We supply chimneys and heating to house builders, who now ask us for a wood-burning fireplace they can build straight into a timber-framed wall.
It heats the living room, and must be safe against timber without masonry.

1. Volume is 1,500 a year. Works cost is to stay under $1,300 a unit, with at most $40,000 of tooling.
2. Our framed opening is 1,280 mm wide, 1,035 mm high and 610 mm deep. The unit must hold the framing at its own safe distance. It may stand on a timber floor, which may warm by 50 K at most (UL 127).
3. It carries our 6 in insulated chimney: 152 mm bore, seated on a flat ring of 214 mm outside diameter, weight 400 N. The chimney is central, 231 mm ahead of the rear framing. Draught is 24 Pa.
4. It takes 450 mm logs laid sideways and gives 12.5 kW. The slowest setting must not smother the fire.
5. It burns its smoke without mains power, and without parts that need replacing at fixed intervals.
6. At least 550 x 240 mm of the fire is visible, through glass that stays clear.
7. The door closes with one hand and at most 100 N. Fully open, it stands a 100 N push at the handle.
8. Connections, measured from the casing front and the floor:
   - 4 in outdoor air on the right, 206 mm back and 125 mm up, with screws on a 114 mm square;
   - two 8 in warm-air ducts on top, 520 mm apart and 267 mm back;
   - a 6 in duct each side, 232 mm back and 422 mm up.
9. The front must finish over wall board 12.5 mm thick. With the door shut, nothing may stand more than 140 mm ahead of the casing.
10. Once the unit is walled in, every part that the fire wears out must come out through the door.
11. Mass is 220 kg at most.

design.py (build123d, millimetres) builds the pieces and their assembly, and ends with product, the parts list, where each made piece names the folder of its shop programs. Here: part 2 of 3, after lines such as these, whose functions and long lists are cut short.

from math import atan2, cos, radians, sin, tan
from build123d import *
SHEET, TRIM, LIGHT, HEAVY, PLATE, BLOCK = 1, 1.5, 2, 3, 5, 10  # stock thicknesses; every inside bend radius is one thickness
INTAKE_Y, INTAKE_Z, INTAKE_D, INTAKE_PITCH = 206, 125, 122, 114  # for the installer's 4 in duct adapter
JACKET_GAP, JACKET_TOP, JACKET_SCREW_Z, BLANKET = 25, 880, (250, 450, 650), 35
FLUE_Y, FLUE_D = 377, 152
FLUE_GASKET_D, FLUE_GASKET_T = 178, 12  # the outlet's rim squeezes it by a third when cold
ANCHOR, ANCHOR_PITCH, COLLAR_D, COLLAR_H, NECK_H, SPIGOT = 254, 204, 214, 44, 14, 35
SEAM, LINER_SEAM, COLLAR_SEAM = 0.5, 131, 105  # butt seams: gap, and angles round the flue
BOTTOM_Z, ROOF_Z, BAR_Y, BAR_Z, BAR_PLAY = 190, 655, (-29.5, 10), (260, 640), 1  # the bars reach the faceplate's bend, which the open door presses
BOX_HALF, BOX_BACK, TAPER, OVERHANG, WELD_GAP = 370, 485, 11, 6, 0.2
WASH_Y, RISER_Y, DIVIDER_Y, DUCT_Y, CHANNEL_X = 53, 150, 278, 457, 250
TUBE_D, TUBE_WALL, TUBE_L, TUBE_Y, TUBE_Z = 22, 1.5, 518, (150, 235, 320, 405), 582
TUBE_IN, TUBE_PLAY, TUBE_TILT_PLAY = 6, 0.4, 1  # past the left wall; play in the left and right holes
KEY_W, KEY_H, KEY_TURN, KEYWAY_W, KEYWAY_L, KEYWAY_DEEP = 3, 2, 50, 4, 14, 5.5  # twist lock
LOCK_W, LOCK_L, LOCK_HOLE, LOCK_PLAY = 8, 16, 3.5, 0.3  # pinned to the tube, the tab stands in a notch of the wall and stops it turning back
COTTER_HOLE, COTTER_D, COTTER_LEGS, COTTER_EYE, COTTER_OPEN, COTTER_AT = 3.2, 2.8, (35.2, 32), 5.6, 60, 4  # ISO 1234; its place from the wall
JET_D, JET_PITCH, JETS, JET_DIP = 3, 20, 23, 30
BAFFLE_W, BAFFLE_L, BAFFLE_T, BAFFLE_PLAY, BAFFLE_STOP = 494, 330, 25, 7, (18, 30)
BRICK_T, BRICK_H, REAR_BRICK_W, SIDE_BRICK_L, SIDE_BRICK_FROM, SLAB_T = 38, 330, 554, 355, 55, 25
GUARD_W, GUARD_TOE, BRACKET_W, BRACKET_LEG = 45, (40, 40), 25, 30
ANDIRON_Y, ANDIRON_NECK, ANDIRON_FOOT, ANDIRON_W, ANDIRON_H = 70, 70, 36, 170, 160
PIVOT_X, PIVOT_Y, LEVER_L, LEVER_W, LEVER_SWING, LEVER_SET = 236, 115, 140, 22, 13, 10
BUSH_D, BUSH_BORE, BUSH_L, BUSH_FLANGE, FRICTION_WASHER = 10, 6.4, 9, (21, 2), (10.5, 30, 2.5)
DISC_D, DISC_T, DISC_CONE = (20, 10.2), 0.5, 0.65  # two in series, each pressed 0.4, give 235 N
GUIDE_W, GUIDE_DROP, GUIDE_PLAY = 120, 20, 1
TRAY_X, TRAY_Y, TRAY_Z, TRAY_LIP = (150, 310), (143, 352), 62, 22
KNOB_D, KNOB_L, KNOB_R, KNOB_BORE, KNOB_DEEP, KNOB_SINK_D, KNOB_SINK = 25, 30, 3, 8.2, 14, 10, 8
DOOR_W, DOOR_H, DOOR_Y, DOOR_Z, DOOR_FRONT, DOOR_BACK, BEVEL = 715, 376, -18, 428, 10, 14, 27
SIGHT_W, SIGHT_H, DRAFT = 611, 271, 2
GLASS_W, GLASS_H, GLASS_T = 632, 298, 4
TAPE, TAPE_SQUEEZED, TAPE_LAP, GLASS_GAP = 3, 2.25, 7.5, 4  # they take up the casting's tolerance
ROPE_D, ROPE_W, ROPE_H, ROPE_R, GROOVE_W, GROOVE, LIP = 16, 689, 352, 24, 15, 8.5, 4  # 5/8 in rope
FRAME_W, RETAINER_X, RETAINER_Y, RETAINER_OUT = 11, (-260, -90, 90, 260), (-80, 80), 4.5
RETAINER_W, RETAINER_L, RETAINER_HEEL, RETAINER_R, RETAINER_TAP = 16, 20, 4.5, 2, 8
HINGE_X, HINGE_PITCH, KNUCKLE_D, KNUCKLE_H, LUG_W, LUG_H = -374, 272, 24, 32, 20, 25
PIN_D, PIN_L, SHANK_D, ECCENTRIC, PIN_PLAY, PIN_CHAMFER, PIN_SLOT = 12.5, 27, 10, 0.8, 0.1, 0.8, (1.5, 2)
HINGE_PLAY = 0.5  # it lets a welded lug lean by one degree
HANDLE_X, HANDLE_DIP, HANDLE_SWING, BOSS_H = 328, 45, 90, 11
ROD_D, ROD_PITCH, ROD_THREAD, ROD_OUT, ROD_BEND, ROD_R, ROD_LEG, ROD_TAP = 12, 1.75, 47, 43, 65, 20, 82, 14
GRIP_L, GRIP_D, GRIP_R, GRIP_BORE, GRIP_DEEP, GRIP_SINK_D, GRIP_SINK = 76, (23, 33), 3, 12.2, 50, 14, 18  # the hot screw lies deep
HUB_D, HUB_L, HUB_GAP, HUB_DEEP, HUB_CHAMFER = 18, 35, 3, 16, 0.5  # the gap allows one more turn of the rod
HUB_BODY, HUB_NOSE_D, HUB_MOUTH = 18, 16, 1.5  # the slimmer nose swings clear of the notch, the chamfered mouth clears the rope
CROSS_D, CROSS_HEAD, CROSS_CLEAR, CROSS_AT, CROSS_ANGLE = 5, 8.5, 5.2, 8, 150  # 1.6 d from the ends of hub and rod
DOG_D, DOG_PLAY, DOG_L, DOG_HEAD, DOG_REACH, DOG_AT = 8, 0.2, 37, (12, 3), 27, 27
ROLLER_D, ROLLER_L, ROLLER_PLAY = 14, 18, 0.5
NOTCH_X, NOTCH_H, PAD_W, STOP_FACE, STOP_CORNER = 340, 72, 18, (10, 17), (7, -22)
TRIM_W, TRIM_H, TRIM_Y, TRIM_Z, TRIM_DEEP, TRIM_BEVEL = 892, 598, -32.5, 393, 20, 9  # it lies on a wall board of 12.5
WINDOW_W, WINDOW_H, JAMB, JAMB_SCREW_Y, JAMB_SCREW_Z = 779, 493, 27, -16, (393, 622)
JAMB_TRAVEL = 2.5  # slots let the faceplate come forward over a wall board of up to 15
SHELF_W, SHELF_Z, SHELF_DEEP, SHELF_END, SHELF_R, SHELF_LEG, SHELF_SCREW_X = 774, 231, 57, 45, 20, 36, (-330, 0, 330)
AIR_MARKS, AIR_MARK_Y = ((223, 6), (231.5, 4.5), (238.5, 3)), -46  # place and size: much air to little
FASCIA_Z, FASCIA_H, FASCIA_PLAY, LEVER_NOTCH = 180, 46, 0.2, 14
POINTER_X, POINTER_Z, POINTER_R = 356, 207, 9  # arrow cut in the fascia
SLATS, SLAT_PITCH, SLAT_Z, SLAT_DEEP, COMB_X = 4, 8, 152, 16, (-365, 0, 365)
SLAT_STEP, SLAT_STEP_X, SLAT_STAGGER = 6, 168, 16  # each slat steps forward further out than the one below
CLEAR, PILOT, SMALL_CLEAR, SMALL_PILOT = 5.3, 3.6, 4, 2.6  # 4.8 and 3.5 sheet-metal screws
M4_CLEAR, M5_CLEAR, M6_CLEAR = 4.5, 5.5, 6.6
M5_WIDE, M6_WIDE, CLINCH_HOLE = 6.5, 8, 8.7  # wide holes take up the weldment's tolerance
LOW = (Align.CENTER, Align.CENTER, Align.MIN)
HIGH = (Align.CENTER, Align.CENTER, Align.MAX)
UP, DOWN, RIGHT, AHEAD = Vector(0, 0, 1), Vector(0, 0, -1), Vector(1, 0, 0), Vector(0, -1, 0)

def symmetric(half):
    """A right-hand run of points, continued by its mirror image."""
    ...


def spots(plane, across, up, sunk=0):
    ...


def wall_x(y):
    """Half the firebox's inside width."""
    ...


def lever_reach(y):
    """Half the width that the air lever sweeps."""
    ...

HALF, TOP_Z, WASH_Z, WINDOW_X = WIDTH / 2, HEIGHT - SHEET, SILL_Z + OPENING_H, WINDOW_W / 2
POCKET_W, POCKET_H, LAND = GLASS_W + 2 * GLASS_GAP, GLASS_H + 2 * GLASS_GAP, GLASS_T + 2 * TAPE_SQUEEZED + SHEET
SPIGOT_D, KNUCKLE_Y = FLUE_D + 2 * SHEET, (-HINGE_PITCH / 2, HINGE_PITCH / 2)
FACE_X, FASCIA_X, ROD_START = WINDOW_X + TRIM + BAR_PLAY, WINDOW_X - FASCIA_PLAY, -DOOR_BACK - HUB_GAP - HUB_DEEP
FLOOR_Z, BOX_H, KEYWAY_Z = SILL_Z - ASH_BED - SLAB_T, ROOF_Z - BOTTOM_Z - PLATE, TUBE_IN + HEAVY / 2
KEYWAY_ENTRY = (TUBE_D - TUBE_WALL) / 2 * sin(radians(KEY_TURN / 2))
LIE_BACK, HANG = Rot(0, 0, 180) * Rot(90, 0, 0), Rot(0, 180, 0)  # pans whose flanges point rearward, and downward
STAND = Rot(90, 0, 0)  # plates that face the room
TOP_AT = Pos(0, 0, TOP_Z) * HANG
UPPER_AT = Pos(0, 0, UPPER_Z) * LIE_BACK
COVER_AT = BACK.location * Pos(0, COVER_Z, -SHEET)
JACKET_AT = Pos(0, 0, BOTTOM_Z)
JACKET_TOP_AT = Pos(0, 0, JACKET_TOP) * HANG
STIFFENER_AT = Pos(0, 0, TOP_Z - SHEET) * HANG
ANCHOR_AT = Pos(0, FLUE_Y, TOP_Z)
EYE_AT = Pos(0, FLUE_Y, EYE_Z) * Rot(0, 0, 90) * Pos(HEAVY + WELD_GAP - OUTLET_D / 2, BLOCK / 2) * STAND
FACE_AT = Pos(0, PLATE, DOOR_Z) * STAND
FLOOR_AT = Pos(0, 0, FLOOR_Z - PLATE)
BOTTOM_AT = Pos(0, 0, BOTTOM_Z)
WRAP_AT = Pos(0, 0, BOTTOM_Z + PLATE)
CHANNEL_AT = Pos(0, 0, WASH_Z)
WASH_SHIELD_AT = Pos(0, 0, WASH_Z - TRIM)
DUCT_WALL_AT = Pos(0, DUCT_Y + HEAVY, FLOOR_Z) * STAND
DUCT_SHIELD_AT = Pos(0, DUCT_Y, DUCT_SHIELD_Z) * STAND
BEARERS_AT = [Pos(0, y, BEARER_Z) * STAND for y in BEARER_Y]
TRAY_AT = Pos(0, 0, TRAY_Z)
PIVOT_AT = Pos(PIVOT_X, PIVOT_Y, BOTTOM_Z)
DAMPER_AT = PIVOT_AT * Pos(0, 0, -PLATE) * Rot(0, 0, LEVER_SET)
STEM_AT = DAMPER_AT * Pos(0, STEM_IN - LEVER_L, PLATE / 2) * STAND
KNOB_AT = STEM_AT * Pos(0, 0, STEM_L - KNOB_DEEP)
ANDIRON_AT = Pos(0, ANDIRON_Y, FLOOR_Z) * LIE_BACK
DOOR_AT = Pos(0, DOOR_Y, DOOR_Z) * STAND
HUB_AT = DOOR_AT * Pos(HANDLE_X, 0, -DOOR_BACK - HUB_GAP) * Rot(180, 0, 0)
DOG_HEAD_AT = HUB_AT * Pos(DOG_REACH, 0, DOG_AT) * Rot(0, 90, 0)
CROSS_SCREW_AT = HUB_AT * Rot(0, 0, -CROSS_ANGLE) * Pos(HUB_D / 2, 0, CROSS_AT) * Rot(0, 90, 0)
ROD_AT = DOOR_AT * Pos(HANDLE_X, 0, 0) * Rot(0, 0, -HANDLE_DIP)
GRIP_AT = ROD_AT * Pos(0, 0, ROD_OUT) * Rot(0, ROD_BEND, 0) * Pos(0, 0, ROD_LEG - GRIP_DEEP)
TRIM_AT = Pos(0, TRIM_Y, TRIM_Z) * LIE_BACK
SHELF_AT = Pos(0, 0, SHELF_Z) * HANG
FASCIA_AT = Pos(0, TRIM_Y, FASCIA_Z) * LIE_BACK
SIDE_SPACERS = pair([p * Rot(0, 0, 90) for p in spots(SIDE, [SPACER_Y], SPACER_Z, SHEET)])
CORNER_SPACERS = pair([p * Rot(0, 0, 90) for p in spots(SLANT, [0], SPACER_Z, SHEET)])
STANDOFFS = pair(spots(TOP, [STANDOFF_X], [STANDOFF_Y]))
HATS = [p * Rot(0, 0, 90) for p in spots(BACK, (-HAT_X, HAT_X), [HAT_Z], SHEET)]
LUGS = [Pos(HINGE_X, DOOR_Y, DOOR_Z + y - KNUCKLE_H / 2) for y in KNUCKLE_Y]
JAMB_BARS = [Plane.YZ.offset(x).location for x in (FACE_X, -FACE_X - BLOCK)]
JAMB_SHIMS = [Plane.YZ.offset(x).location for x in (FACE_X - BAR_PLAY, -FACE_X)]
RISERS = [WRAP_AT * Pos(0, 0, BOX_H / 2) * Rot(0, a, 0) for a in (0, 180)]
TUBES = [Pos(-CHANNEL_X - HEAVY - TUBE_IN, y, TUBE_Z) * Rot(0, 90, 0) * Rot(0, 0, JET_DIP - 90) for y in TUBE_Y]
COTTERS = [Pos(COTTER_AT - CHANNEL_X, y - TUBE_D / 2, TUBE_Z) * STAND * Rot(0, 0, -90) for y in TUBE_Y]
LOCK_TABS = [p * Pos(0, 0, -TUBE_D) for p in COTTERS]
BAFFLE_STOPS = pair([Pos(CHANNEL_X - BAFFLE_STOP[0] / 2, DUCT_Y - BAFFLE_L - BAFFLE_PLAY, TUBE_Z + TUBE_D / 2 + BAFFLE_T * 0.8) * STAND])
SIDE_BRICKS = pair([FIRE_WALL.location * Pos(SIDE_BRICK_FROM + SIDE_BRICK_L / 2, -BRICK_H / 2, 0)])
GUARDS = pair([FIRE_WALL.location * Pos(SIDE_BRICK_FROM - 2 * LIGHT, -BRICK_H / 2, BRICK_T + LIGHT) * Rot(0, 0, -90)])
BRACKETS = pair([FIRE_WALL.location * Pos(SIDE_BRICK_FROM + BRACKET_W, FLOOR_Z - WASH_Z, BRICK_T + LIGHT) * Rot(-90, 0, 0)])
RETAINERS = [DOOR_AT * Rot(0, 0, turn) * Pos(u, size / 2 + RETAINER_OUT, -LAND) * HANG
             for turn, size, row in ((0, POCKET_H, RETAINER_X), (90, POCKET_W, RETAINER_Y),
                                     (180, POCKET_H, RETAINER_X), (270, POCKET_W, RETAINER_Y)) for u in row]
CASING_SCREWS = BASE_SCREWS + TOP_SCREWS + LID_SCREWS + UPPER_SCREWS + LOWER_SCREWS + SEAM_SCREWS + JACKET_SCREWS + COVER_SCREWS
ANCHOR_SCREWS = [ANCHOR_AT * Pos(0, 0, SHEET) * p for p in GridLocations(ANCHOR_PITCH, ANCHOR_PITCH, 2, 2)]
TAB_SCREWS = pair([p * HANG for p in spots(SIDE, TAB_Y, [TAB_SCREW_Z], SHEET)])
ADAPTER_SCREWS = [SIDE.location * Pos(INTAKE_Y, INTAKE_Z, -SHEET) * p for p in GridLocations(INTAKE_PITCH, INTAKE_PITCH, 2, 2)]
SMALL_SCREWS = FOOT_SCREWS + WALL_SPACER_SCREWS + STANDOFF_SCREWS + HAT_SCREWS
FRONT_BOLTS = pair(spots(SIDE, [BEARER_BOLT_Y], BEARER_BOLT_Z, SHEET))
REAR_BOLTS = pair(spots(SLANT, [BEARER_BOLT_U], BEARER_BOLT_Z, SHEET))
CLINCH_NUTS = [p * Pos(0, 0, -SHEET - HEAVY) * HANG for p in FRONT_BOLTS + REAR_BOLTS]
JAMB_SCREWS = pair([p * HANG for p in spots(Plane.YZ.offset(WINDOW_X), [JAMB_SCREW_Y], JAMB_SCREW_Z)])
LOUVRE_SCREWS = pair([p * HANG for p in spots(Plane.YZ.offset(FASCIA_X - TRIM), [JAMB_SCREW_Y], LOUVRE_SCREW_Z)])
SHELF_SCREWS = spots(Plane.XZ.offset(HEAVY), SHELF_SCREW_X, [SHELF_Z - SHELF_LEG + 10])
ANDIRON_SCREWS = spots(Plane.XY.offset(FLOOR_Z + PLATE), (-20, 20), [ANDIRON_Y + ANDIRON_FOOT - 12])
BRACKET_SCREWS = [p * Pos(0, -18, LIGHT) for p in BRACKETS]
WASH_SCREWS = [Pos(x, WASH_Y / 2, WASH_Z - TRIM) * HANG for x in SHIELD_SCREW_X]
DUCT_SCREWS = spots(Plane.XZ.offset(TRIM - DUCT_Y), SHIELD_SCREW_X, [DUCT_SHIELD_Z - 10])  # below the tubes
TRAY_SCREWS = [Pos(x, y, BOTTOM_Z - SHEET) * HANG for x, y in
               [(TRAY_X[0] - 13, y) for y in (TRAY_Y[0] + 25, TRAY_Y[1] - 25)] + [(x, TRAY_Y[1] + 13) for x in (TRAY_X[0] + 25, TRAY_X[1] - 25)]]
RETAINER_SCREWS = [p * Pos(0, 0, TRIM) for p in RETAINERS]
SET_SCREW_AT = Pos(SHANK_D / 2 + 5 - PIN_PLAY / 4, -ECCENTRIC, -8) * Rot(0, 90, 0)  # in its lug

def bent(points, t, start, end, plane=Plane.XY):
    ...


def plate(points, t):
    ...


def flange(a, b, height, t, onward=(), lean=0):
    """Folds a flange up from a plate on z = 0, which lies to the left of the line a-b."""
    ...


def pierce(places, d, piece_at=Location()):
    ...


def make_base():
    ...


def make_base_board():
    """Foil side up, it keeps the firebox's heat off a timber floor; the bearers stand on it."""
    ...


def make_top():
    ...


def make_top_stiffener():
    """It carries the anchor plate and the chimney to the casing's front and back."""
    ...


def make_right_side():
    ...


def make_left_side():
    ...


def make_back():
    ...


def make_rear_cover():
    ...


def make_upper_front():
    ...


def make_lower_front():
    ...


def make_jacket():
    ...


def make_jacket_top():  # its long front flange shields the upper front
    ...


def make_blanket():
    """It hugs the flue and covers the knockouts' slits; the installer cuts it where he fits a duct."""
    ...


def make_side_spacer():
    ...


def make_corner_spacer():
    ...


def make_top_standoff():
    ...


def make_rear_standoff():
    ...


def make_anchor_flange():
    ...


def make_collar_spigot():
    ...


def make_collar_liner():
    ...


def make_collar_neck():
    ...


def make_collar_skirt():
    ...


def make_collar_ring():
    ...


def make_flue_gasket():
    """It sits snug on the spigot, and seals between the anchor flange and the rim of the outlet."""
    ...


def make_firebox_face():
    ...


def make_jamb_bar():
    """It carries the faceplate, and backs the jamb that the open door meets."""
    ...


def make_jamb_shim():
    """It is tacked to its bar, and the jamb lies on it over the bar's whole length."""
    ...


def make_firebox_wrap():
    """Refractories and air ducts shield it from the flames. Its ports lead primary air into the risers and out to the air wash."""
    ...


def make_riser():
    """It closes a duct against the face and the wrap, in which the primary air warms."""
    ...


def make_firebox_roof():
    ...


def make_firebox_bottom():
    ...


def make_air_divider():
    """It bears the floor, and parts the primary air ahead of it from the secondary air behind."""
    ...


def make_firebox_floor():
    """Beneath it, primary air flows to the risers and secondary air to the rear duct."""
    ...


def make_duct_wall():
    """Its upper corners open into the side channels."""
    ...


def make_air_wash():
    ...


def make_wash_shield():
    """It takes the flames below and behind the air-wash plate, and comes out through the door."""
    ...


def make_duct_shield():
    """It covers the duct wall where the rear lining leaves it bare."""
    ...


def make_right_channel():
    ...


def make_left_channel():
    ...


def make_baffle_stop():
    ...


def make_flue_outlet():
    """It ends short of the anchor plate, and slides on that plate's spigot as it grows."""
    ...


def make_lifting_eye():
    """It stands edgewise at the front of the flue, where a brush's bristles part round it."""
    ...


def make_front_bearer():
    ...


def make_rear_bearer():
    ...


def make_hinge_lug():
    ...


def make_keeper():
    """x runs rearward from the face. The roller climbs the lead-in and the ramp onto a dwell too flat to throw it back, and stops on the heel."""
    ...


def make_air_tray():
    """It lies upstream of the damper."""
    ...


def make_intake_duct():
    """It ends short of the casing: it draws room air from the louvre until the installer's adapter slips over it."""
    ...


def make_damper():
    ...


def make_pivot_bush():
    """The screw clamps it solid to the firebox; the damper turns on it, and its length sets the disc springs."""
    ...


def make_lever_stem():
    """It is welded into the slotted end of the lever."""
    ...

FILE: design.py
def make_lever_knob():
    """It unscrews, so that the louvre can come off over the stem."""
    with BuildPart() as knob:
        Cylinder(KNOB_D / 2, KNOB_L, align=LOW)
        fillet(knob.edges().filter_by(GeomType.CIRCLE), KNOB_R)
        Cylinder(KNOB_BORE / 2, KNOB_DEEP, align=LOW, mode=Mode.SUBTRACT)
        with Locations((0, 0, KNOB_L)):
            CounterBoreHole(M4_CLEAR / 2, KNOB_SINK_D / 2, KNOB_SINK)
    return knob.part


JET_Z = [TUBE_IN + HEAVY + CHANNEL_X + (i - JETS // 2) * JET_PITCH for i in range(JETS)]


def make_air_tube():
    """Its right end is pushed into its channel at a tilt; the left is raised, slid over the key, twisted to the keyway's end and pinned."""
    crown = Plane.YZ.offset(TUBE_D / 2)
    with BuildPart() as tube:
        with BuildSketch():
            Circle(TUBE_D / 2)
            Circle(TUBE_D / 2 - TUBE_WALL, mode=Mode.SUBTRACT)
        extrude(amount=TUBE_L)
        pierce(spots(crown, [0], JET_Z), JET_D)
        with BuildSketch(crown):
            with Locations((0, KEYWAY_Z)):
                SlotOverall(KEYWAY_L, KEYWAY_W)
            with Locations((KEYWAY_ENTRY, 0)):
                Rectangle(KEYWAY_W, 2 * KEYWAY_Z)
        extrude(amount=-KEYWAY_DEEP, mode=Mode.SUBTRACT)
        with Locations(TUBES[0].inverse() * COTTERS[0]):
            Hole(COTTER_HOLE / 2)
    return tube.part


def make_lock_tab():
    """It comes out with its tube, so that nothing stands in the baffle's way."""
    with BuildPart() as tab:
        with BuildSketch():
            with Locations((0, LOCK_W / 2 - LOCK_L / 2)):
                RectangleRounded(LOCK_W, LOCK_L, LIGHT)
            Circle(LOCK_HOLE / 2, mode=Mode.SUBTRACT)
        extrude(amount=-LIGHT)
    return tab.part


def make_baffle():
    with BuildPart() as baffle:
        Box(BAFFLE_W, BAFFLE_L, BAFFLE_T, align=(Align.CENTER, Align.MAX, Align.MIN))
    return baffle.part


def brick(length):
    with BuildPart() as panel:
        Box(length, BRICK_H, BRICK_T, align=LOW)
        with Locations((0, 0, BRICK_T)), GridLocations(0, BRICK_H / 4, 1, 2):
            Box(length, 6, 6, rotation=(45, 0, 0), mode=Mode.SUBTRACT)  # course lines
    return panel.part


def make_rear_refractory():
    return brick(REAR_BRICK_W)


def make_side_refractory():
    return brick(SIDE_BRICK_L)


def make_floor_refractory():
    gap, knee, back = BRICK_T + 5, PLATE + SIDE_BRICK_FROM, DUCT_Y - BRICK_T - 2
    with BuildPart() as slab:
        plate(symmetric([(wall_x(knee) - gap, PLATE + 2), (wall_x(knee) - gap, knee), (wall_x(back) - gap, back)]), SLAB_T)
        with Locations((0, ANDIRON_Y + ANDIRON_FOOT / 2)):
            Box(ANDIRON_NECK + 10, ANDIRON_FOOT + 10, SLAB_T, align=LOW, mode=Mode.SUBTRACT)
    return slab.part


def make_guard():
    """Its two toes meet the face before it can slip out from behind the bracket."""
    (reach, toe), deep = GUARD_TOE, BRICK_T - 1
    with BuildPart() as guard:
        bent([(GUARD_W, 0), (0, 0), (0, -deep), (-reach, -deep)], LIGHT, -BRICK_H / 2, BRICK_H / 2, Plane.YZ)
        with Locations((0, LIGHT, 2 * LIGHT - deep)):
            Box(BRICK_H - 2 * toe, 2 * reach, 4 * LIGHT, align=(Align.CENTER, Align.MAX, Align.MAX), mode=Mode.SUBTRACT)  # passes the keeper
    return guard.part


def make_bracket():
    with BuildPart() as bracket:
        bent([(-BRACKET_LEG, 0), (0, 0), (0, BRACKET_LEG)], LIGHT, -BRACKET_W / 2, BRACKET_W / 2, Plane.YZ)
        pierce(BRACKET_SCREWS, M5_CLEAR, BRACKETS[0])
    return bracket.part


def make_andiron():
    neck, prong, waist = ANDIRON_NECK / 2, ANDIRON_W / 2, SLAB_T + 5
    with BuildPart() as andiron:
        plate(symmetric([(neck, 2 * PLATE), (neck, waist), (prong - 30, waist), (prong, ANDIRON_H), (prong - 12, ANDIRON_H),
                         (neck - 5, waist + 30), (18, waist + 30), (8, waist + 60)]), PLATE)
        flange((-neck, 0), (neck, 0), ANDIRON_FOOT, PLATE)
        pierce(ANDIRON_SCREWS, M5_CLEAR, ANDIRON_AT)
    return andiron.part


# ---------------------------------------------------------------- door

def knuckle():
    r = KNUCKLE_D / 2
    with BuildPart() as part:
        with BuildSketch(Plane.XZ):
            Circle(r)
            Polygon((0, -r), (2 * r, -r), (3.5 * r, 0), (3.5 * r, DOOR_FRONT - 3), (0, r), align=None)
        extrude(amount=KNUCKLE_H / 2, both=True)
        fillet(part.edges().filter_by(Plane.XZ), 2)
    return part.part


def handle_pad():
    with BuildPart() as pad:
        with BuildSketch():
            RectangleRounded(38, 40, 12)
        extrude(amount=BOSS_H, taper=15)
        fillet(pad.edges().group_by(Axis.Z)[-1], 4)
    return pad.part

def door_casting():
    seal = Plane.XY.offset(-DOOR_BACK)
    with BuildPart() as door:
        with BuildSketch() as edge:
            Rectangle(DOOR_W, DOOR_H)
        with BuildSketch(Plane.XY.offset(DOOR_FRONT)):
            Rectangle(DOOR_W - 2 * BEVEL, DOOR_H - 2 * BEVEL)
        loft(ruled=True)
        fillet(door.edges().filter_by(lambda e: e.center().Z > 1), 12)
        extrude(edge.sketch, -DOOR_BACK, taper=DRAFT)
        with Locations(*[(HINGE_X, y) for y in KNUCKLE_Y]):
            add(knuckle())
        with BuildSketch():
            RectangleRounded(SIGHT_W, SIGHT_H, 3)
        extrude(amount=DOOR_FRONT, taper=-DRAFT, mode=Mode.SUBTRACT)
        fillet(door.faces().filter_by(Plane.XY).sort_by(Axis.Z)[-1].inner_wires()[0].edges(), 2.5)
        with Locations((HANDLE_X + 5, 0)):
            add(handle_pad())
        with BuildSketch():  # glass pocket; the pane is centred by a pad at each retainer, filed to suit
            RectangleRounded(POCKET_W, POCKET_H, 3)
            with Locations(*[DOOR_AT.inverse() * p * Pos(0, 0, -LAND) for p in RETAINERS]):
                Circle(RETAINER_OUT + GLASS_GAP - TAPE, mode=Mode.SUBTRACT)
        extrude(amount=-DOOR_BACK, taper=-DRAFT, mode=Mode.SUBTRACT)
        with BuildSketch(seal):  # land for the retainers
            RectangleRounded(ROPE_W - GROOVE_W - 2 * LIP, ROPE_H - GROOVE_W - 2 * LIP, ROPE_R - GROOVE_W / 2 - LIP)
        extrude(amount=DOOR_BACK - LAND, taper=DRAFT, mode=Mode.SUBTRACT)
        with BuildSketch(seal):  # rope groove
            RectangleRounded(ROPE_W + GROOVE_W, ROPE_H + GROOVE_W, ROPE_R + GROOVE_W / 2)
            RectangleRounded(ROPE_W - GROOVE_W, ROPE_H - GROOVE_W, ROPE_R - GROOVE_W / 2, mode=Mode.SUBTRACT)
        extrude(amount=GROOVE, taper=DRAFT, mode=Mode.SUBTRACT)
        land, groove, seat = [level.sort_by(SortBy.AREA)[-1] for level in door.faces().filter_by(Plane.XY).group_by(Axis.Z)[2:5]]
        fillet(groove.edges(), 5)
        fillet(land.outer_wire().edges() + seat.outer_wire().edges(), 2)
        with BuildSketch():  # pad behind the handle
            SlotArc(Line((HANDLE_X, 0), (HANDLE_X, -PAD_W), mode=Mode.PRIVATE), PAD_W)
        extrude(amount=-DOOR_BACK, taper=DRAFT)
        with BuildSketch(seal):  # stop for the cross screw's head
            beside = CROSS_HEAD / 2 - (HUB_GAP + CROSS_AT) * tan(radians(DRAFT))
            near, far = (Vector(r, beside).rotate(Axis.Z, CROSS_ANGLE + HANDLE_SWING) for r in STOP_FACE)
            with Locations((HANDLE_X, 0)):
                Polygon(near, far, (far.X, STOP_CORNER[1]), STOP_CORNER, (STOP_CORNER[0], near.Y), align=None)
        extrude(amount=-HUB_GAP - CROSS_AT - 2, taper=DRAFT)
    return door.part

def make_door():
    with BuildPart() as door:
        add(door_casting())
        with Locations(*[Pos(HINGE_X, y) * STAND for y in KNUCKLE_Y]):
            Cylinder(PIN_D / 2, KNUCKLE_H, mode=Mode.SUBTRACT)
        with Locations((HANDLE_X, 0, BOSS_H)):
            Hole(ROD_D / 2)  # M12
        with Locations(*[DOOR_AT.inverse() * p for p in RETAINERS]):
            Cylinder(2, RETAINER_TAP, align=HIGH, mode=Mode.SUBTRACT)  # M4
            Cylinder(1.65, RETAINER_TAP + 1.5, align=HIGH, mode=Mode.SUBTRACT)
    return door.part


def make_rope_gasket():
    with BuildPart() as rope:
        with BuildSketch(mode=Mode.PRIVATE) as groove:
            RectangleRounded(ROPE_W, ROPE_H, ROPE_R)
        with BuildSketch(Plane.XZ):
            with Locations((ROPE_W / 2, 0)):
                Circle(ROPE_D / 2)
        sweep(path=groove.wire())
    return rope.part


def make_glass():
    with BuildPart() as glass:
        Box(GLASS_W, GLASS_H, GLASS_T)
    return glass.part


def make_glass_gasket():
    with BuildPart() as tape:
        Box(GLASS_W + 2 * TAPE, GLASS_H + 2 * TAPE, GLASS_T + 2 * TAPE)
        fillet(tape.edges(), TAPE - 1)
        Box(GLASS_W - 2 * TAPE_LAP, GLASS_H - 2 * TAPE_LAP, 2 * LAND, mode=Mode.SUBTRACT)
        Box(GLASS_W, GLASS_H, GLASS_T, mode=Mode.SUBTRACT)
    return tape.part


def make_glass_frame():
    x, y = GLASS_W / 2 + TAPE, GLASS_H / 2 + TAPE
    end = FRAME_W + SEAM - y
    with BuildPart() as frame:
        plate([(POCKET_W / 2, y), (-x, y), (-x, end), (FRAME_W - x, end), (FRAME_W - x, y - FRAME_W), (POCKET_W / 2, y - FRAME_W)], SHEET)
        fillet(frame.edges().filter_by(Axis.Z), TAPE)
    return frame.part


def make_retainer():
    with BuildPart() as retainer:
        with BuildSketch():
            with Locations((0, RETAINER_HEEL - RETAINER_L / 2)):
                RectangleRounded(RETAINER_W, RETAINER_L, RETAINER_R)
            Circle(M4_CLEAR / 2, mode=Mode.SUBTRACT)
        extrude(amount=TRIM)
    return retainer.part


def make_hinge_pin():
    """Turning its eccentric shank in the lug, with an offset screwdriver from below, squares the door."""
    with BuildPart() as pin:
        Cylinder((PIN_D - HINGE_PLAY) / 2, PIN_L, align=LOW)
        with Locations((0, -ECCENTRIC)):
            Cylinder((SHANK_D - PIN_PLAY / 2) / 2, LUG_H, align=HIGH)
        ends = pin.edges().filter_by(GeomType.CIRCLE).sort_by(Axis.Z)
        chamfer([ends[0], ends[-1]], PIN_CHAMFER)
        with Locations((0, -ECCENTRIC, -LUG_H)):
            Box(PIN_D, *PIN_SLOT, align=LOW, mode=Mode.SUBTRACT)
    return pin.part


def make_handle_rod():
    end = Pos(0, 0, ROD_OUT) * Rot(0, ROD_BEND, 0) * Pos(0, 0, ROD_LEG)
    with BuildPart() as rod:
        with BuildLine() as path:
            FilletPolyline((0, 0, ROD_START), (0, 0, ROD_OUT), end.position, radius=ROD_R)
        with BuildSketch(Plane.XY.offset(ROD_START)):
            Circle(ROD_D / 2)
        sweep(path=path.line)
        with Locations(end):
            Cylinder(3, ROD_TAP, align=HIGH, mode=Mode.SUBTRACT)  # M6
            Cylinder(2.5, ROD_TAP + 3, align=HIGH, mode=Mode.SUBTRACT)
        with Locations(ROD_AT.inverse() * CROSS_SCREW_AT):
            Cylinder(CROSS_D / 2, HUB_D, align=HIGH, mode=Mode.SUBTRACT)  # M5
    return rod.part


def make_latch_hub():
    with BuildPart() as hub:
        Cylinder(HUB_D / 2, HUB_BODY, align=LOW)
        chamfer(hub.edges().sort_by(Axis.Z)[0], HUB_MOUTH)
        with Locations((0, 0, HUB_L)):
            Cylinder(HUB_NOSE_D / 2, HUB_L - HUB_BODY, align=HIGH)
        chamfer(hub.edges().sort_by(Axis.Z)[-1], HUB_CHAMFER)
        Cylinder(ROD_D / 2 + PIN_PLAY / 2, HUB_DEEP, align=LOW, mode=Mode.SUBTRACT)
        for d, place in ((CROSS_CLEAR, CROSS_SCREW_AT), (DOG_D, DOG_HEAD_AT)):
            with Locations(HUB_AT.inverse() * place):
                Hole(d / 2, DOG_L)
    return hub.part


def make_latch_dog():
    """A solid pin, welded into the hub; its head keeps the roller on."""
    with BuildPart() as dog:
        Cylinder((DOG_D - DOG_PLAY) / 2, DOG_L, align=HIGH)
        chamfer(dog.edges().sort_by(Axis.Z)[0], HUB_CHAMFER)
        Cylinder(DOG_HEAD[0] / 2, DOG_HEAD[1], align=LOW)
    return dog.part


def make_latch_roller():
    with BuildPart() as roller:
        Cylinder(ROLLER_D / 2, ROLLER_L, align=LOW)
        chamfer(roller.edges().sort_by(Axis.Z)[-1], HUB_CHAMFER)
        Hole(DOG_D / 2)
    return roller.part


def make_grip():
    with BuildPart() as grip:
        Cone(GRIP_D[0] / 2, GRIP_D[1] / 2, GRIP_L, align=LOW)
        fillet(grip.edges().filter_by(GeomType.CIRCLE), GRIP_R)
        Cylinder(GRIP_BORE / 2, GRIP_DEEP, align=LOW, mode=Mode.SUBTRACT)
        with Locations((0, 0, GRIP_L)):
            CounterBoreHole(M6_CLEAR / 2, GRIP_SINK_D / 2, GRIP_SINK)
    return grip.part


# ---------------------------------------------------------------- faceplate, shelf and louvre

def bevelled_edge(length):
    """One mitred edge of the faceplate, along y; x = 0 is its outside."""
    slant = Plane((-TRIM_BEVEL, 0, 0), (1, 0, 1), (-1, 0, 1))
    low, high = 1.5, TRIM_BEVEL / cos(radians(45)) - 1.5
    with BuildPart() as edge:
        half = length / 2 - TRIM - 0.6
        bent([(-TRIM_BEVEL - 3, 0), (-TRIM_BEVEL, 0), (0, TRIM_BEVEL), (0, TRIM_DEEP)], TRIM, -half, half, Plane.XZ)
        with BuildSketch(slant):
            root = length / 2 - TRIM_BEVEL - TRIM
            Polygon((-8, root), (low, root), (high, half), (-8, half), align=None)
            mirror(about=Plane.XZ)
        extrude(amount=8, both=True, mode=Mode.SUBTRACT)
    return edge.part


def make_faceplate():
    margin, y = TRIM_BEVEL + TRIM, WINDOW_H / 2 - 2 * TRIM
    with BuildPart() as trim:
        with BuildSketch():
            Rectangle(TRIM_W - 2 * margin, TRIM_H - 2 * margin)
            Rectangle(WINDOW_W + 4 * TRIM, WINDOW_H, mode=Mode.SUBTRACT)
        extrude(amount=TRIM)
        with PolarLocations(TRIM_W / 2, 2):
            add(bevelled_edge(TRIM_H))
        with PolarLocations(TRIM_H / 2, 2, 90):
            add(bevelled_edge(TRIM_W))
        flange((WINDOW_X, y), (WINDOW_X, -y), JAMB, TRIM)
        flange((-WINDOW_X, -y), (-WINDOW_X, y), JAMB, TRIM)
        with BuildSketch(Plane.YZ):
            with Locations(*[(z - TRIM_Z, JAMB_SCREW_Y - TRIM_Y + JAMB_TRAVEL / 2) for z in JAMB_SCREW_Z]):
                SlotCenterToCenter(JAMB_TRAVEL, M5_WIDE, rotation=90)
        extrude(amount=FACE_X, both=True, mode=Mode.SUBTRACT)
        pierce(LOUVRE_SCREWS, PILOT, TRIM_AT)
    return trim.part


def make_ash_shelf():
    x, fold = SHELF_W / 2, -2 * HEAVY
    with BuildPart() as shelf:
        with BuildSketch() as outline:
            with BuildLine():
                Polyline((x, -SHELF_END), (x, fold), (-x, fold), (-x, -SHELF_END))
                ThreePointArc((-x, -SHELF_END), (0, -SHELF_DEEP), (x, -SHELF_END))
            make_face()
            fillet(outline.vertices().group_by(Axis.Y)[0], SHELF_R)
            for mark, d in AIR_MARKS:
                with Locations((-mark, AIR_MARK_Y)):
                    Circle(d / 2, mode=Mode.SUBTRACT)
        extrude(amount=HEAVY, dir=UP)
        flange((x, 0), (-x, 0), SHELF_LEG, HEAVY)
        pierce(SHELF_SCREWS, M5_CLEAR, SHELF_AT)
    return shelf.part


def make_fascia():
    with BuildPart() as fascia:
        plate(symmetric([(FASCIA_X - 2 * TRIM, y) for y in (0, FASCIA_H)]), TRIM)
        flange((FASCIA_X, 0), (FASCIA_X, FASCIA_H), JAMB, TRIM)
        flange((-FASCIA_X, FASCIA_H), (-FASCIA_X, 0), JAMB, TRIM)
        with Locations((-PIVOT_X, 0)):
            Box(2 * (lever_reach(TRIM_Y) + GUIDE_PLAY), 2 * LEVER_NOTCH, TRIM, align=LOW, mode=Mode.SUBTRACT)  # passes the lever
        with BuildSketch():
            with Locations((-POINTER_X, POINTER_Z - FASCIA_Z)):
                RegularPolygon(POINTER_R, 3, rotation=-90)
        extrude(amount=TRIM, mode=Mode.SUBTRACT)
        pierce(LOUVRE_SCREWS, CLEAR, FASCIA_AT)
    return fascia.part


def make_slat(level=0):
    x, step = SHELF_W / 2, SLAT_STEP_X + level * SLAT_STAGGER
    with BuildPart() as slat:
        plate(symmetric([(step - SLAT_STEP, 0), (step, -SLAT_STEP), (x - SLAT_STEP, -SLAT_STEP), (x, 0), (x, SLAT_DEEP)]), LIGHT)
    return slat.part


def make_second_slat():
    return make_slat(1)


def make_third_slat():
    return make_slat(2)


def make_top_slat():
    return make_slat(3)


def make_comb():
    with BuildPart() as comb:
        with BuildSketch():
            with Locations((TRIM, -3)):
                Rectangle(SLAT_DEEP + 6, FASCIA_Z - SLAT_Z + 18, align=Align.MIN)
            with Locations(*[(0, i * SLAT_PITCH) for i in range(SLATS)]):
                Rectangle(SLAT_DEEP, LIGHT + WELD_GAP, align=Align.MIN, mode=Mode.SUBTRACT)
        extrude(amount=LIGHT)
    return comb.part


# ---------------------------------------------------------------- standard parts

def pan_screw(d, length, head, height, pointed=False):
    with BuildPart() as screw:
        Cylinder(head / 2, height, align=LOW)
        fillet(screw.edges().sort_by(Axis.Z)[-1], 0.45 * height)
        with Locations((0, 0, height)):  # cross recess
            Box(0.5 * head, 0.12 * head, height, mode=Mode.SUBTRACT)
            Box(0.12 * head, 0.5 * head, height, mode=Mode.SUBTRACT)
        Cylinder(d / 2, length, align=HIGH)
        chamfer(screw.edges().sort_by(Axis.Z)[0], 0.4 * d if pointed else 0.5)
    return screw.part


def washer(bore, d, t):
    with BuildPart() as ring:
        Cylinder(d / 2, t, align=LOW)
        Hole(bore / 2)
    return ring.part


def make_disc_spring():  # DIN 2093 C 20, unloaded
    outer, inner = (d / 2 for d in DISC_D)
    with BuildPart() as disc:
        with BuildSketch(Plane.XZ):
            Polygon((outer, 0), (outer, DISC_T), (inner, DISC_CONE + DISC_T), (inner, DISC_CONE), align=None)
        revolve(axis=Axis.Z)
    return disc.part


def make_cross_screw():  # ISO 4762 M5 x 18
    with BuildPart() as screw:
        Cylinder(CROSS_HEAD / 2, CROSS_D, align=LOW)
        Cylinder(CROSS_D / 2, HUB_D, align=HIGH)
        chamfer(screw.edges().sort_by(Axis.Z)[0], 0.6)
        with BuildSketch(Plane.XY.offset(CROSS_D)):
            RegularPolygon(2, 6, major_radius=False)
        extrude(amount=-2.75, mode=Mode.SUBTRACT)
    return screw.part


def make_pivot_screw():  # ISO 4017 M6 x 16
    with BuildPart() as screw:
        with BuildSketch():
            RegularPolygon(5, 6, major_radius=False)
        extrude(amount=4)
        Cylinder(3, 16, align=HIGH)
    return screw.part


def make_flange_bolt():  # DIN 6921 M6 x 12
    with BuildPart() as bolt:
        with BuildSketch():
            RegularPolygon(5, 6, major_radius=False)
        extrude(amount=6.6)
        Cylinder(7.1, 1.1, align=LOW)
        Cylinder(3, 12, align=HIGH)
    return bolt.part


def make_clinch_nut():  # M6
    with BuildPart() as nut:
        Cylinder(5.5, 4, align=LOW)
        Cylinder(CLINCH_HOLE / 2, 0.9, align=HIGH)
        Hole(3)
    return nut.part


def make_set_screw():  # M5 x 5
    with BuildPart() as screw:
        Cylinder(2.5, 5, align=HIGH)
        chamfer(screw.edges().sort_by(Axis.Z)[0], 0.6)
        with BuildSketch():
            RegularPolygon(1.25, 6, major_radius=False)
        extrude(amount=-2, mode=Mode.SUBTRACT)
    return screw.part


def make_split_pin():  # ISO 1234 3.2 x 32, its legs opened behind the lock tab
    r, grip = COTTER_D / 2, TUBE_D + LIGHT
    with BuildPart() as pin:
        for side, length in zip((1, -1), COTTER_LEGS):
            with BuildSketch(Plane.XY.offset(r)) as wire:  # half-round
                Circle(r)
                with Locations((-side * r, 0)):
                    Rectangle(COTTER_D + 0.05, 2 * COTTER_D, mode=Mode.SUBTRACT)
            with BuildLine(Plane.XZ) as leg:
                Line((0, r), (0, -grip))
                knee = JernArc((0, -grip), (0, -1), COTTER_D, side * COTTER_OPEN)
                PolarLine(knee @ 1, length - grip - knee.length, side * COTTER_OPEN - 90)
            sweep(wire.sketch, leg.line)
        with Locations(Pos(0, 0, (COTTER_EYE + r) / 2) * STAND):
            Cylinder(COTTER_EYE / 2, COTTER_D)
            Hole((COTTER_EYE - COTTER_D) / 2)
    return pin.part


def each(piece, places):
    return [place * piece for place in places]


if __name__ == "__main__":
    tapping = pan_screw(4.8, 9.5, 9.1, 4, True)
    m5x8, m5x10 = (pan_screw(5, length, 9.5, 3.7) for length in (8, 10))
    pane_at, under_box = DOOR_AT * Pos(0, 0, -TAPE_SQUEEZED - GLASS_T / 2), PIVOT_AT * HANG
    between_discs = under_box * Pos(0, 0, (PLATE + FRICTION_WASHER[2] + BUSH_L) / 2)
    in_grip = GRIP_AT * Pos(0, 0, GRIP_L - GRIP_SINK)
    assembly = Compound(children=[
        make_base(),  # Base-1
        Pos(0, 0, SHEET) * make_base_board(),  # Base board-1
        TOP_AT * make_top(),  # Top-1
        STIFFENER_AT * make_top_stiffener(),  # Top stiffener-1
        make_right_side(),  # Right side-1
        make_left_side(),  # Left side-1
        make_back(),  # Back-1
        COVER_AT * make_rear_cover(),  # Rear cover-1
        UPPER_AT * make_upper_front(),  # Upper front-1
        LIE_BACK * make_lower_front(),  # Lower front-1
        JACKET_AT * make_jacket(),  # Jacket-1
        JACKET_TOP_AT * make_jacket_top(),  # Jacket top-1
        Pos(0, 0, JACKET_TOP) * make_blanket(),  # Blanket-1
        *each(make_side_spacer(), SIDE_SPACERS),  # Side spacer
        *each(make_corner_spacer(), CORNER_SPACERS),  # Corner spacer
        *each(make_top_standoff(), STANDOFFS),  # Top standoff
        *each(make_rear_standoff(), HATS),  # Rear standoff
        ANCHOR_AT * make_anchor_flange(),  # Anchor flange-1

        ANCHOR_AT * Pos(0, 0, -SPIGOT) * Rot(0, 0, LINER_SEAM) * make_collar_spigot(),  # Collar spigot-1
        ANCHOR_AT * Pos(0, 0, SHEET) * Rot(0, 0, LINER_SEAM) * make_collar_liner(),  # Collar liner-1
        ANCHOR_AT * Pos(0, 0, SHEET) * Rot(0, 0, COLLAR_SEAM) * make_collar_neck(),  # Collar neck-1
        ANCHOR_AT * Pos(0, 0, NECK_H) * Rot(0, 0, COLLAR_SEAM) * make_collar_skirt(),  # Collar skirt-1
        ANCHOR_AT * Pos(0, 0, COLLAR_H - SHEET) * Rot(0, 0, COLLAR_SEAM) * make_collar_ring(),  # Collar ring-1
        ANCHOR_AT * Pos(0, 0, -FLUE_GASKET_T) * make_flue_gasket(),  # Flue gasket-1
        FACE_AT * make_firebox_face(),  # Firebox face-1
        *each(make_jamb_bar(), JAMB_BARS),  # Jamb bar
        *each(make_jamb_shim(), JAMB_SHIMS),  # Jamb shim
        WRAP_AT * make_firebox_wrap(),  # Firebox wrap-1
        *each(make_riser(), RISERS),  # Riser
        Pos(0, 0, ROOF_Z) * make_firebox_roof(),  # Firebox roof-1
        FLOOR_AT * make_firebox_floor(),  # Firebox floor-1
        BOTTOM_AT * make_firebox_bottom(),  # Firebox bottom-1

        WRAP_AT * Pos(0, DIVIDER_Y) * STAND * make_air_divider(),  # Air divider-1
        DUCT_WALL_AT * make_duct_wall(),  # Duct wall-1
        DUCT_SHIELD_AT * make_duct_shield(),  # Duct shield-1
        CHANNEL_AT * make_air_wash(),  # Air wash-1
        WASH_SHIELD_AT * make_wash_shield(),  # Wash shield-1
        CHANNEL_AT * make_right_channel(),  # Right channel-1
        CHANNEL_AT * make_left_channel(),  # Left channel-1
        *each(make_baffle_stop(), BAFFLE_STOPS),  # Baffle stop
        Pos(0, FLUE_Y, ROOF_Z + PLATE) * Rot(0, 0, 90) * make_flue_outlet(),  # Flue outlet-1
        EYE_AT * make_lifting_eye(),  # Lifting eye-1
        BEARERS_AT[0] * make_front_bearer(),  # Front bearer-1
        BEARERS_AT[1] * make_rear_bearer(),  # Rear bearer-1
        *each(make_hinge_lug(), LUGS),  # Hinge lug
        Pos(NOTCH_X, PLATE, DOOR_Z) * Plane.YZ.location * make_keeper(),  # Keeper-1
        TRAY_AT * make_air_tray(),  # Air tray-1
        Pos(TRAY_X[1] - 2 * SHEET, INTAKE_Y, INTAKE_Z) * Rot(0, 90, 0) * make_intake_duct(),  # Intake duct-1
        DAMPER_AT * make_damper(),  # Damper-1
        STEM_AT * make_lever_stem(),  # Lever stem-1
        KNOB_AT * make_lever_knob(),  # Lever knob-1
        KNOB_AT * Pos(0, 0, KNOB_L - KNOB_SINK) * pan_screw(4, 16, 8, 3.1),  # Knob screw-1
        *each(make_air_tube(), TUBES),  # Air tube
        *each(make_lock_tab(), LOCK_TABS),  # Lock tab
        *each(make_split_pin(), COTTERS),  # Split pin
        Pos(0, DUCT_Y - 2, TUBE_Z + TUBE_D / 2) * make_baffle(),  # Baffle-1
        Pos(0, DUCT_Y, FLOOR_Z + BRICK_H / 2) * STAND * make_rear_refractory(),  # Rear refractory-1
        *each(make_side_refractory(), SIDE_BRICKS),  # Side refractory
        Pos(0, 0, FLOOR_Z) * make_floor_refractory(),  # Floor refractory-1
        *each(make_guard(), GUARDS),  # Guard
        *each(make_bracket(), BRACKETS),  # Bracket
        ANDIRON_AT * make_andiron(),  # Andiron-1
        DOOR_AT * make_door(),  # Door-1
        DOOR_AT * Pos(0, 0, GROOVE - DOOR_BACK - ROPE_D / 2) * make_rope_gasket(),  # Rope gasket-1
        pane_at * make_glass(),  # Glass-1
        pane_at * make_glass_gasket(),  # Glass gasket-1
        *each(make_glass_frame(), [DOOR_AT * Pos(0, 0, -LAND) * Rot(0, 0, a) for a in (0, 180)]),  # Glass frame
        *each(make_retainer(), RETAINERS),  # Retainer
        *each(make_hinge_pin(), LUGS),  # Hinge pin
        ROD_AT * make_handle_rod(),  # Handle rod-1
        HUB_AT * make_latch_hub(),  # Latch hub-1
        DOG_HEAD_AT * make_latch_dog(),  # Latch dog-1
        DOG_HEAD_AT * Pos(0, 0, -ROLLER_L - ROLLER_PLAY) * make_latch_roller(),  # Latch roller-1
        CROSS_SCREW_AT * make_cross_screw(),  # Cross screw-1
        GRIP_AT * make_grip(),  # Grip-1
        TRIM_AT * make_faceplate(),  # Faceplate-1
        SHELF_AT * make_ash_shelf(),  # Ash shelf-1
        FASCIA_AT * make_fascia(),  # Fascia-1
        Pos(0, TRIM_Y, SLAT_Z) * make_slat(),  # Slat-1
        Pos(0, TRIM_Y, SLAT_Z + SLAT_PITCH) * make_second_slat(),  # Second slat-1
        Pos(0, TRIM_Y, SLAT_Z + 2 * SLAT_PITCH) * make_third_slat(),  # Third slat-1
        Pos(0, TRIM_Y, SLAT_Z + 3 * SLAT_PITCH) * make_top_slat(),  # Top slat-1
        *each(make_comb(), [Pos(x - LIGHT / 2, TRIM_Y, SLAT_Z) * Plane.YZ.location for x in COMB_X]),  # Comb
        *each(tapping, CASING_SCREWS),  # Casing screw
        *each(tapping, ANCHOR_SCREWS),  # Anchor screw
        *each(tapping, ADAPTER_SCREWS),  # Adapter screw
        *each(m5x10, JAMB_SCREWS),  # Faceplate screw
        *each(tapping, LOUVRE_SCREWS),  # Louvre screw
        *each(pan_screw(4.8, 25, 9.1, 4, True), TAB_SCREWS),  # Tab screw
        *each(pan_screw(3.5, 9.5, 6.6, 2.9, True), SMALL_SCREWS),  # Small screw
        *each(make_flange_bolt(), FRONT_BOLTS + REAR_BOLTS),  # Bearer bolt
        *each(make_clinch_nut(), CLINCH_NUTS),  # Clinch nut
        *each(m5x8, SHELF_SCREWS),  # Shelf screw
        *each(m5x10, ANDIRON_SCREWS),  # Andiron screw
        *each(m5x8, BRACKET_SCREWS),  # Bracket screw
        *each(m5x8, WASH_SCREWS),  # Wash screw
        *each(m5x8, DUCT_SCREWS),  # Duct screw
        *each(m5x8, TRAY_SCREWS),  # Tray screw
        *each(pan_screw(4, 8, 8, 3.1), RETAINER_SCREWS),  # Retainer screw
        *each(make_set_screw(), [p * SET_SCREW_AT for p in LUGS]),  # Set screw
        in_grip * washer(6.4, 12, 1.6),  # Grip washer-1
        in_grip * Pos(0, 0, 1.6) * washer(6.4, 12, 0.5),  # Lock washer-1
        in_grip * Pos(0, 0, 2.1) * pan_screw(6, 20, 12, 4.6),  # Grip screw-1
        under_box * Pos(0, 0, PLATE) * washer(*FRICTION_WASHER),  # Friction washer-1
        *each(make_disc_spring(), [between_discs * Rot(a, 0, 0) * Pos(0, 0, -DISC_CONE - DISC_T) for a in (0, 180)]),  # Disc spring
        under_box * make_pivot_bush(),  # Pivot bush-1
        under_box * Pos(0, 0, BUSH_L + BUSH_FLANGE[1]) * make_pivot_screw(),  # Pivot screw-1
    ])

    def made(material, finish, *names):
        return {n: {"folder": n.lower().replace(" ", "_"), "material": material, "finish": finish} for n in names}

    def bought(size, *names, **more):
        return {n: {"bought": size, **more} for n in names}

    def all_of(name, count):
        return [f"{name}-{i + 1}" for i in range(count)]

    def put(copies, way, travel=60):
        return {"put": [copies] if isinstance(copies, str) else copies, "from": way, "travel": travel}

    def singly(name, places, travel=30):
        """Each copy comes in along its own axis."""
        return [put(copy, Plane(p).z_dir, travel) for copy, p in zip(all_of(name, len(places)), places)]

    def from_front(name, places, travel, *moves):
        """Each screw is brought in from the front, then driven along its axis."""
        return [{"put": [copy], "path": [Plane(p).z_dir * travel, *moves, AHEAD * 500]} for copy, p in zip(all_of(name, len(places)), places)]

    def tipped(copy, at, axis, angle, *moves):
        """It comes from the front at a tilt, and is swung into place."""
        return {"put": [copy], "turn": {"at": at, "axis": axis, "angle": angle}, "path": [*moves, AHEAD * 600]}

    def wall_lining(name, i):
        side = (1, -1)[i]
        foot = SIDE_BRICKS[i] * Pos(0, BRICK_H / 2, BRICK_T + LIGHT * (name == "Guard"))
        return tipped(f"{name}-{i + 1}", foot.position, Plane(foot).x_dir, -45, (-70 * side, -9, 70))

    def tube_steps(i):
        """Beyond this twist and slide, the tube is tilted by 5 degrees to free its right end."""
        out = [DOWN * 80, AHEAD * 600]
        return [{"put": [f"Air tube-{i + 1}"], "turn": {"at": TUBES[i].position, "axis": RIGHT, "angle": -KEY_TURN}, "path": [RIGHT * 10, *out]},
                {"put": [f"Lock tab-{i + 1}"], "path": [RIGHT * 20, *out]}, {"put": [f"Split pin-{i + 1}"], "path": [AHEAD * 40, *out]}]

    def bearer_steps(name, first):
        """Its nuts are pressed in while it is loose."""
        nuts = singly("Clinch nut", CLINCH_NUTS, 10)[first:first + len(FRONT_BOLTS)]
        return [{"group": name.lower(), "steps": [{"put": [f"{name}-1"]}, *nuts]}, put("@" + name.lower(), DOWN)]

    STOVE_BLACK = "#262626 paint"  # silicone stove paint, 650 C
    small_screws = singly("Small screw", SMALL_SCREWS)
    slats = ["Slat-1", "Second slat-1", "Third slat-1", "Top slat-1"]
    FIREBOX_SEAMS = {
        "Firebox face-1": [*all_of("Hinge lug", 2), *all_of("Jamb bar", 2), "Keeper-1", "Air wash-1", "Firebox roof-1", "Firebox wrap-1",
                           "Firebox floor-1", "Firebox bottom-1"],
        "Firebox roof-1": ["Air wash-1", "Right channel-1", "Left channel-1", "Duct wall-1", "Firebox wrap-1", "Flue outlet-1"],
        "Firebox wrap-1": ["Air wash-1", "Right channel-1", "Left channel-1", "Duct wall-1", "Firebox floor-1", "Firebox bottom-1"],
        "Air wash-1": ["Right channel-1", "Left channel-1"],
        "Duct wall-1": ["Right channel-1", "Left channel-1", "Firebox floor-1"],
        "Firebox bottom-1": ["Front bearer-1", "Rear bearer-1"],
        "Air divider-1": ["Firebox floor-1", "Firebox bottom-1"],
        **{riser: ["Firebox face-1", "Firebox wrap-1", "Firebox roof-1", "Firebox bottom-1"] for riser in all_of("Riser", 2)},
        "Right channel-1": ["Baffle stop-1"], "Left channel-1": ["Baffle stop-2"], "Flue outlet-1": ["Lifting eye-1"]}
    OTHER_SEAMS = {
        "Jacket-1": ["Jacket top-1"], "Top-1": ["Top stiffener-1"],  # spot welds
        "Air tray-1": ["Intake duct-1"], "Damper-1": ["Lever stem-1"],
        "Jamb bar-1": ["Jamb shim-1"], "Jamb bar-2": ["Jamb shim-2"],  # TIG tacks on the flush edges, dressed flat
        "Anchor flange-1": ["Collar spigot-1", "Collar liner-1", "Collar neck-1"],
        "Collar skirt-1": ["Collar neck-1", "Collar ring-1"],
        "Collar liner-1": ["Collar ring-1"],
        "Latch hub-1": ["Latch dog-1"],
        **{comb: ["Fascia-1", *slats] for comb in all_of("Comb", 3)}}

    product = {
        "name": "Wood-burning zero-clearance fireplace",
        "yearly": 1500,
        "pieces": {
            **made("galvanised steel DX51D", "zinc steel", "Base", "Top", "Top stiffener", "Right side", "Left side", "Back", "Rear cover",
                   "Upper front", "Lower front", "Side spacer", "Corner spacer", "Top standoff", "Rear standoff"),
            **made("galvanised steel DX51D", "zinc steel", "Jacket", "Jacket top"),
            **made("stainless steel 304", "stainless steel", "Anchor flange", "Collar spigot", "Collar liner", "Collar neck", "Collar skirt",
                   "Collar ring", "Air tube", "Lock tab", "Glass frame", "Retainer", "Latch roller", "Wash shield", "Duct shield", "Lever stem"),
            **made("mild steel S235", STOVE_BLACK, "Firebox face", "Firebox wrap", "Firebox roof", "Firebox floor", "Firebox bottom",
                   "Duct wall", "Air wash", "Right channel", "Left channel", "Flue outlet", "Lifting eye", "Front bearer", "Rear bearer",
                   "Jamb bar", "Hinge lug", "Keeper", "Damper", "Guard", "Bracket", "Andiron", "Faceplate", "Ash shelf", "Fascia", "Comb",
                   "Slat", "Second slat", "Third slat", "Top slat", "Riser", "Air divider", "Baffle stop", "Jamb shim"),
            **made("steel DC01", STOVE_BLACK, "Air tray", "Intake duct"),  # the tray lies on the hot firebox bottom
            **made("quenched and tempered steel 42CrMo4", "blackened steel", "Hinge pin"),  # the push on the open door bends it
            **made("free-cutting steel 11SMnPb30", "blackened steel", "Pivot bush"),
            **made("structural steel S355", "blackened steel", "Latch hub", "Latch dog"),
            **made("beech", "black paint", "Grip", "Lever knob"),
            "Door": {"folder": "door", "material": "cast iron", "finish": STOVE_BLACK, "threads": [
                {"male": False, "d": ROD_D, "pitch": ROD_PITCH, "from": [HANDLE_X, 0, BOSS_H], "to": [HANDLE_X, 0, -DOOR_BACK]}]},

            "Handle rod": {"folder": "handle_rod", "material": "stainless steel 304", "finish": "stainless steel", "threads": [  # it leads little heat to the grip
                {"male": True, "d": ROD_D, "pitch": ROD_PITCH, "from": [0, 0, ROD_START], "to": [0, 0, ROD_START + ROD_THREAD]}]},
            **bought("glass-ceramic pane 632 x 298 x 4, 760 C", "Glass", material="glass", finish="clear", grams=1900),
            **bought("glass fibre stove rope 16 mm", "Rope gasket", material="glass fibre felt", finish="black felt", grams=230),
            **bought("adhesive glass fibre tape 19 x 3", "Glass gasket", material="glass fibre felt", finish="black felt", grams=35),
            **bought("ceramic fibre flue gasket 150 x 178 x 12, 1260 C", "Flue gasket", material="ceramic fibre felt", finish="#eeeae0 felt", grams=10),
            **bought("mineral fibre blanket 35 mm", "Blanket", material="mineral fibre felt", finish="#d9cfa8 felt", grams=1300),
            **bought("foil-faced calcium silicate board 20 mm, 225 kg/m3, 2.6 MPa", "Base board", material="calcium silicate ceramic",
                     finish="aluminium", grams=1970),
            **bought("ceramic fibre board 494 x 330 x 25, 1260 C", "Baffle", material="ceramic", finish="#eeeae0 ceramic", grams=1300),
            **bought("refractory panel 554 x 330 x 38", "Rear refractory", material="ceramic", finish="#d8c39c ceramic", grams=12400),
            **bought("refractory panel 355 x 330 x 38", "Side refractory", material="ceramic", finish="#d8c39c ceramic", grams=8000),
            **bought("refractory hearth slab 25 mm", "Floor refractory", material="ceramic", finish="#d8c39c ceramic", grams=10400),
            **bought("ISO7045 M4x16", "Knob screw", finish="blackened steel"),  # fitted with thread locker
            **bought("TAPPING 4.8x9.5", "Casing screw", "Anchor screw", "Adapter screw"),
            **bought("TAPPING 4.8x9.5", "Louvre screw", finish="blackened steel"),
            **bought("TAPPING 4.8x25", "Tab screw"),  # parked in the floor tabs alone: they swing out with them, head up
            **bought("TAPPING 3.5x9.5", "Small screw"),
            **bought("ISO7045 M5x8", "Shelf screw", finish="blackened steel"),
            **bought("ISO7045 M5x10", "Faceplate screw", finish="blackened steel"),
            **bought("ISO7045 M5x10", "Andiron screw", finish="stainless steel"),
            **bought("ISO4017 M6x16", "Pivot screw"),  # a spanner reaches it once the faceplate is off
            **bought("ISO4762 M5x18", "Cross screw"),  # fitted with anti-seize paste
            **bought("ISO7045 M6x20", "Grip screw", finish="blackened steel"),
            **bought("ISO7045 M5x8", "Tray screw", "Bracket screw", "Wash screw", "Duct screw", finish="stainless steel"),
            **bought("ISO7045 M4x8", "Retainer screw", finish="stainless steel"),
            **bought("ISO4026 M5x5", "Set screw"),
            **bought("opened split pin ISO1234 3.2 x 32, stainless A2", "Split pin", material="stainless steel 304", finish="stainless steel",
                     grams=2, set=True),  # it goes in straight; a new one at each refitting
            **bought("ISO7089 M6", "Grip washer"),
            **bought("DIN137 M6", "Lock washer"),  # it follows the wood as it shrinks
            **bought("CLINCH M6", "Clinch nut"),
            **bought("large or penny washer ISO7093 M10, 30 x 2.5, zinc steel", "Friction washer", material="mild steel", finish="zinc steel", grams=12),
            **bought("disc spring DIN 2093 C, 20 x 10.2 x 0.5, 254 N", "Disc spring", material="stainless spring steel 1.4568",  # good for 300 C
                     finish="stainless steel", grams=0.9, flexible=True),
            **bought("hex flange bolt M6 x 12, class 8.8, zinc plated, DIN 6921", "Bearer bolt", material="steel, class 8.8", finish="zinc steel",
                     grams=7.5, threads=[{"male": True, "d": 6, "pitch": 1, "from": [0, 0, -2], "to": [0, 0, -12]}])},
        "bodies": {
            "frame": ["Base-1"],
            "door": ["Door-1", "Rope gasket-1", "Glass-1", "Glass gasket-1", *all_of("Glass frame", 2), *all_of("Retainer", 12), *all_of("Retainer screw", 12)],
            "handle": ["Handle rod-1", "Latch hub-1", "Latch dog-1", "Cross screw-1", "Grip-1", "Grip washer-1", "Lock washer-1", "Grip screw-1"],
            "roller": ["Latch roller-1"],
            "damper": ["Damper-1", "Lever stem-1", "Lever knob-1", "Knob screw-1"]},
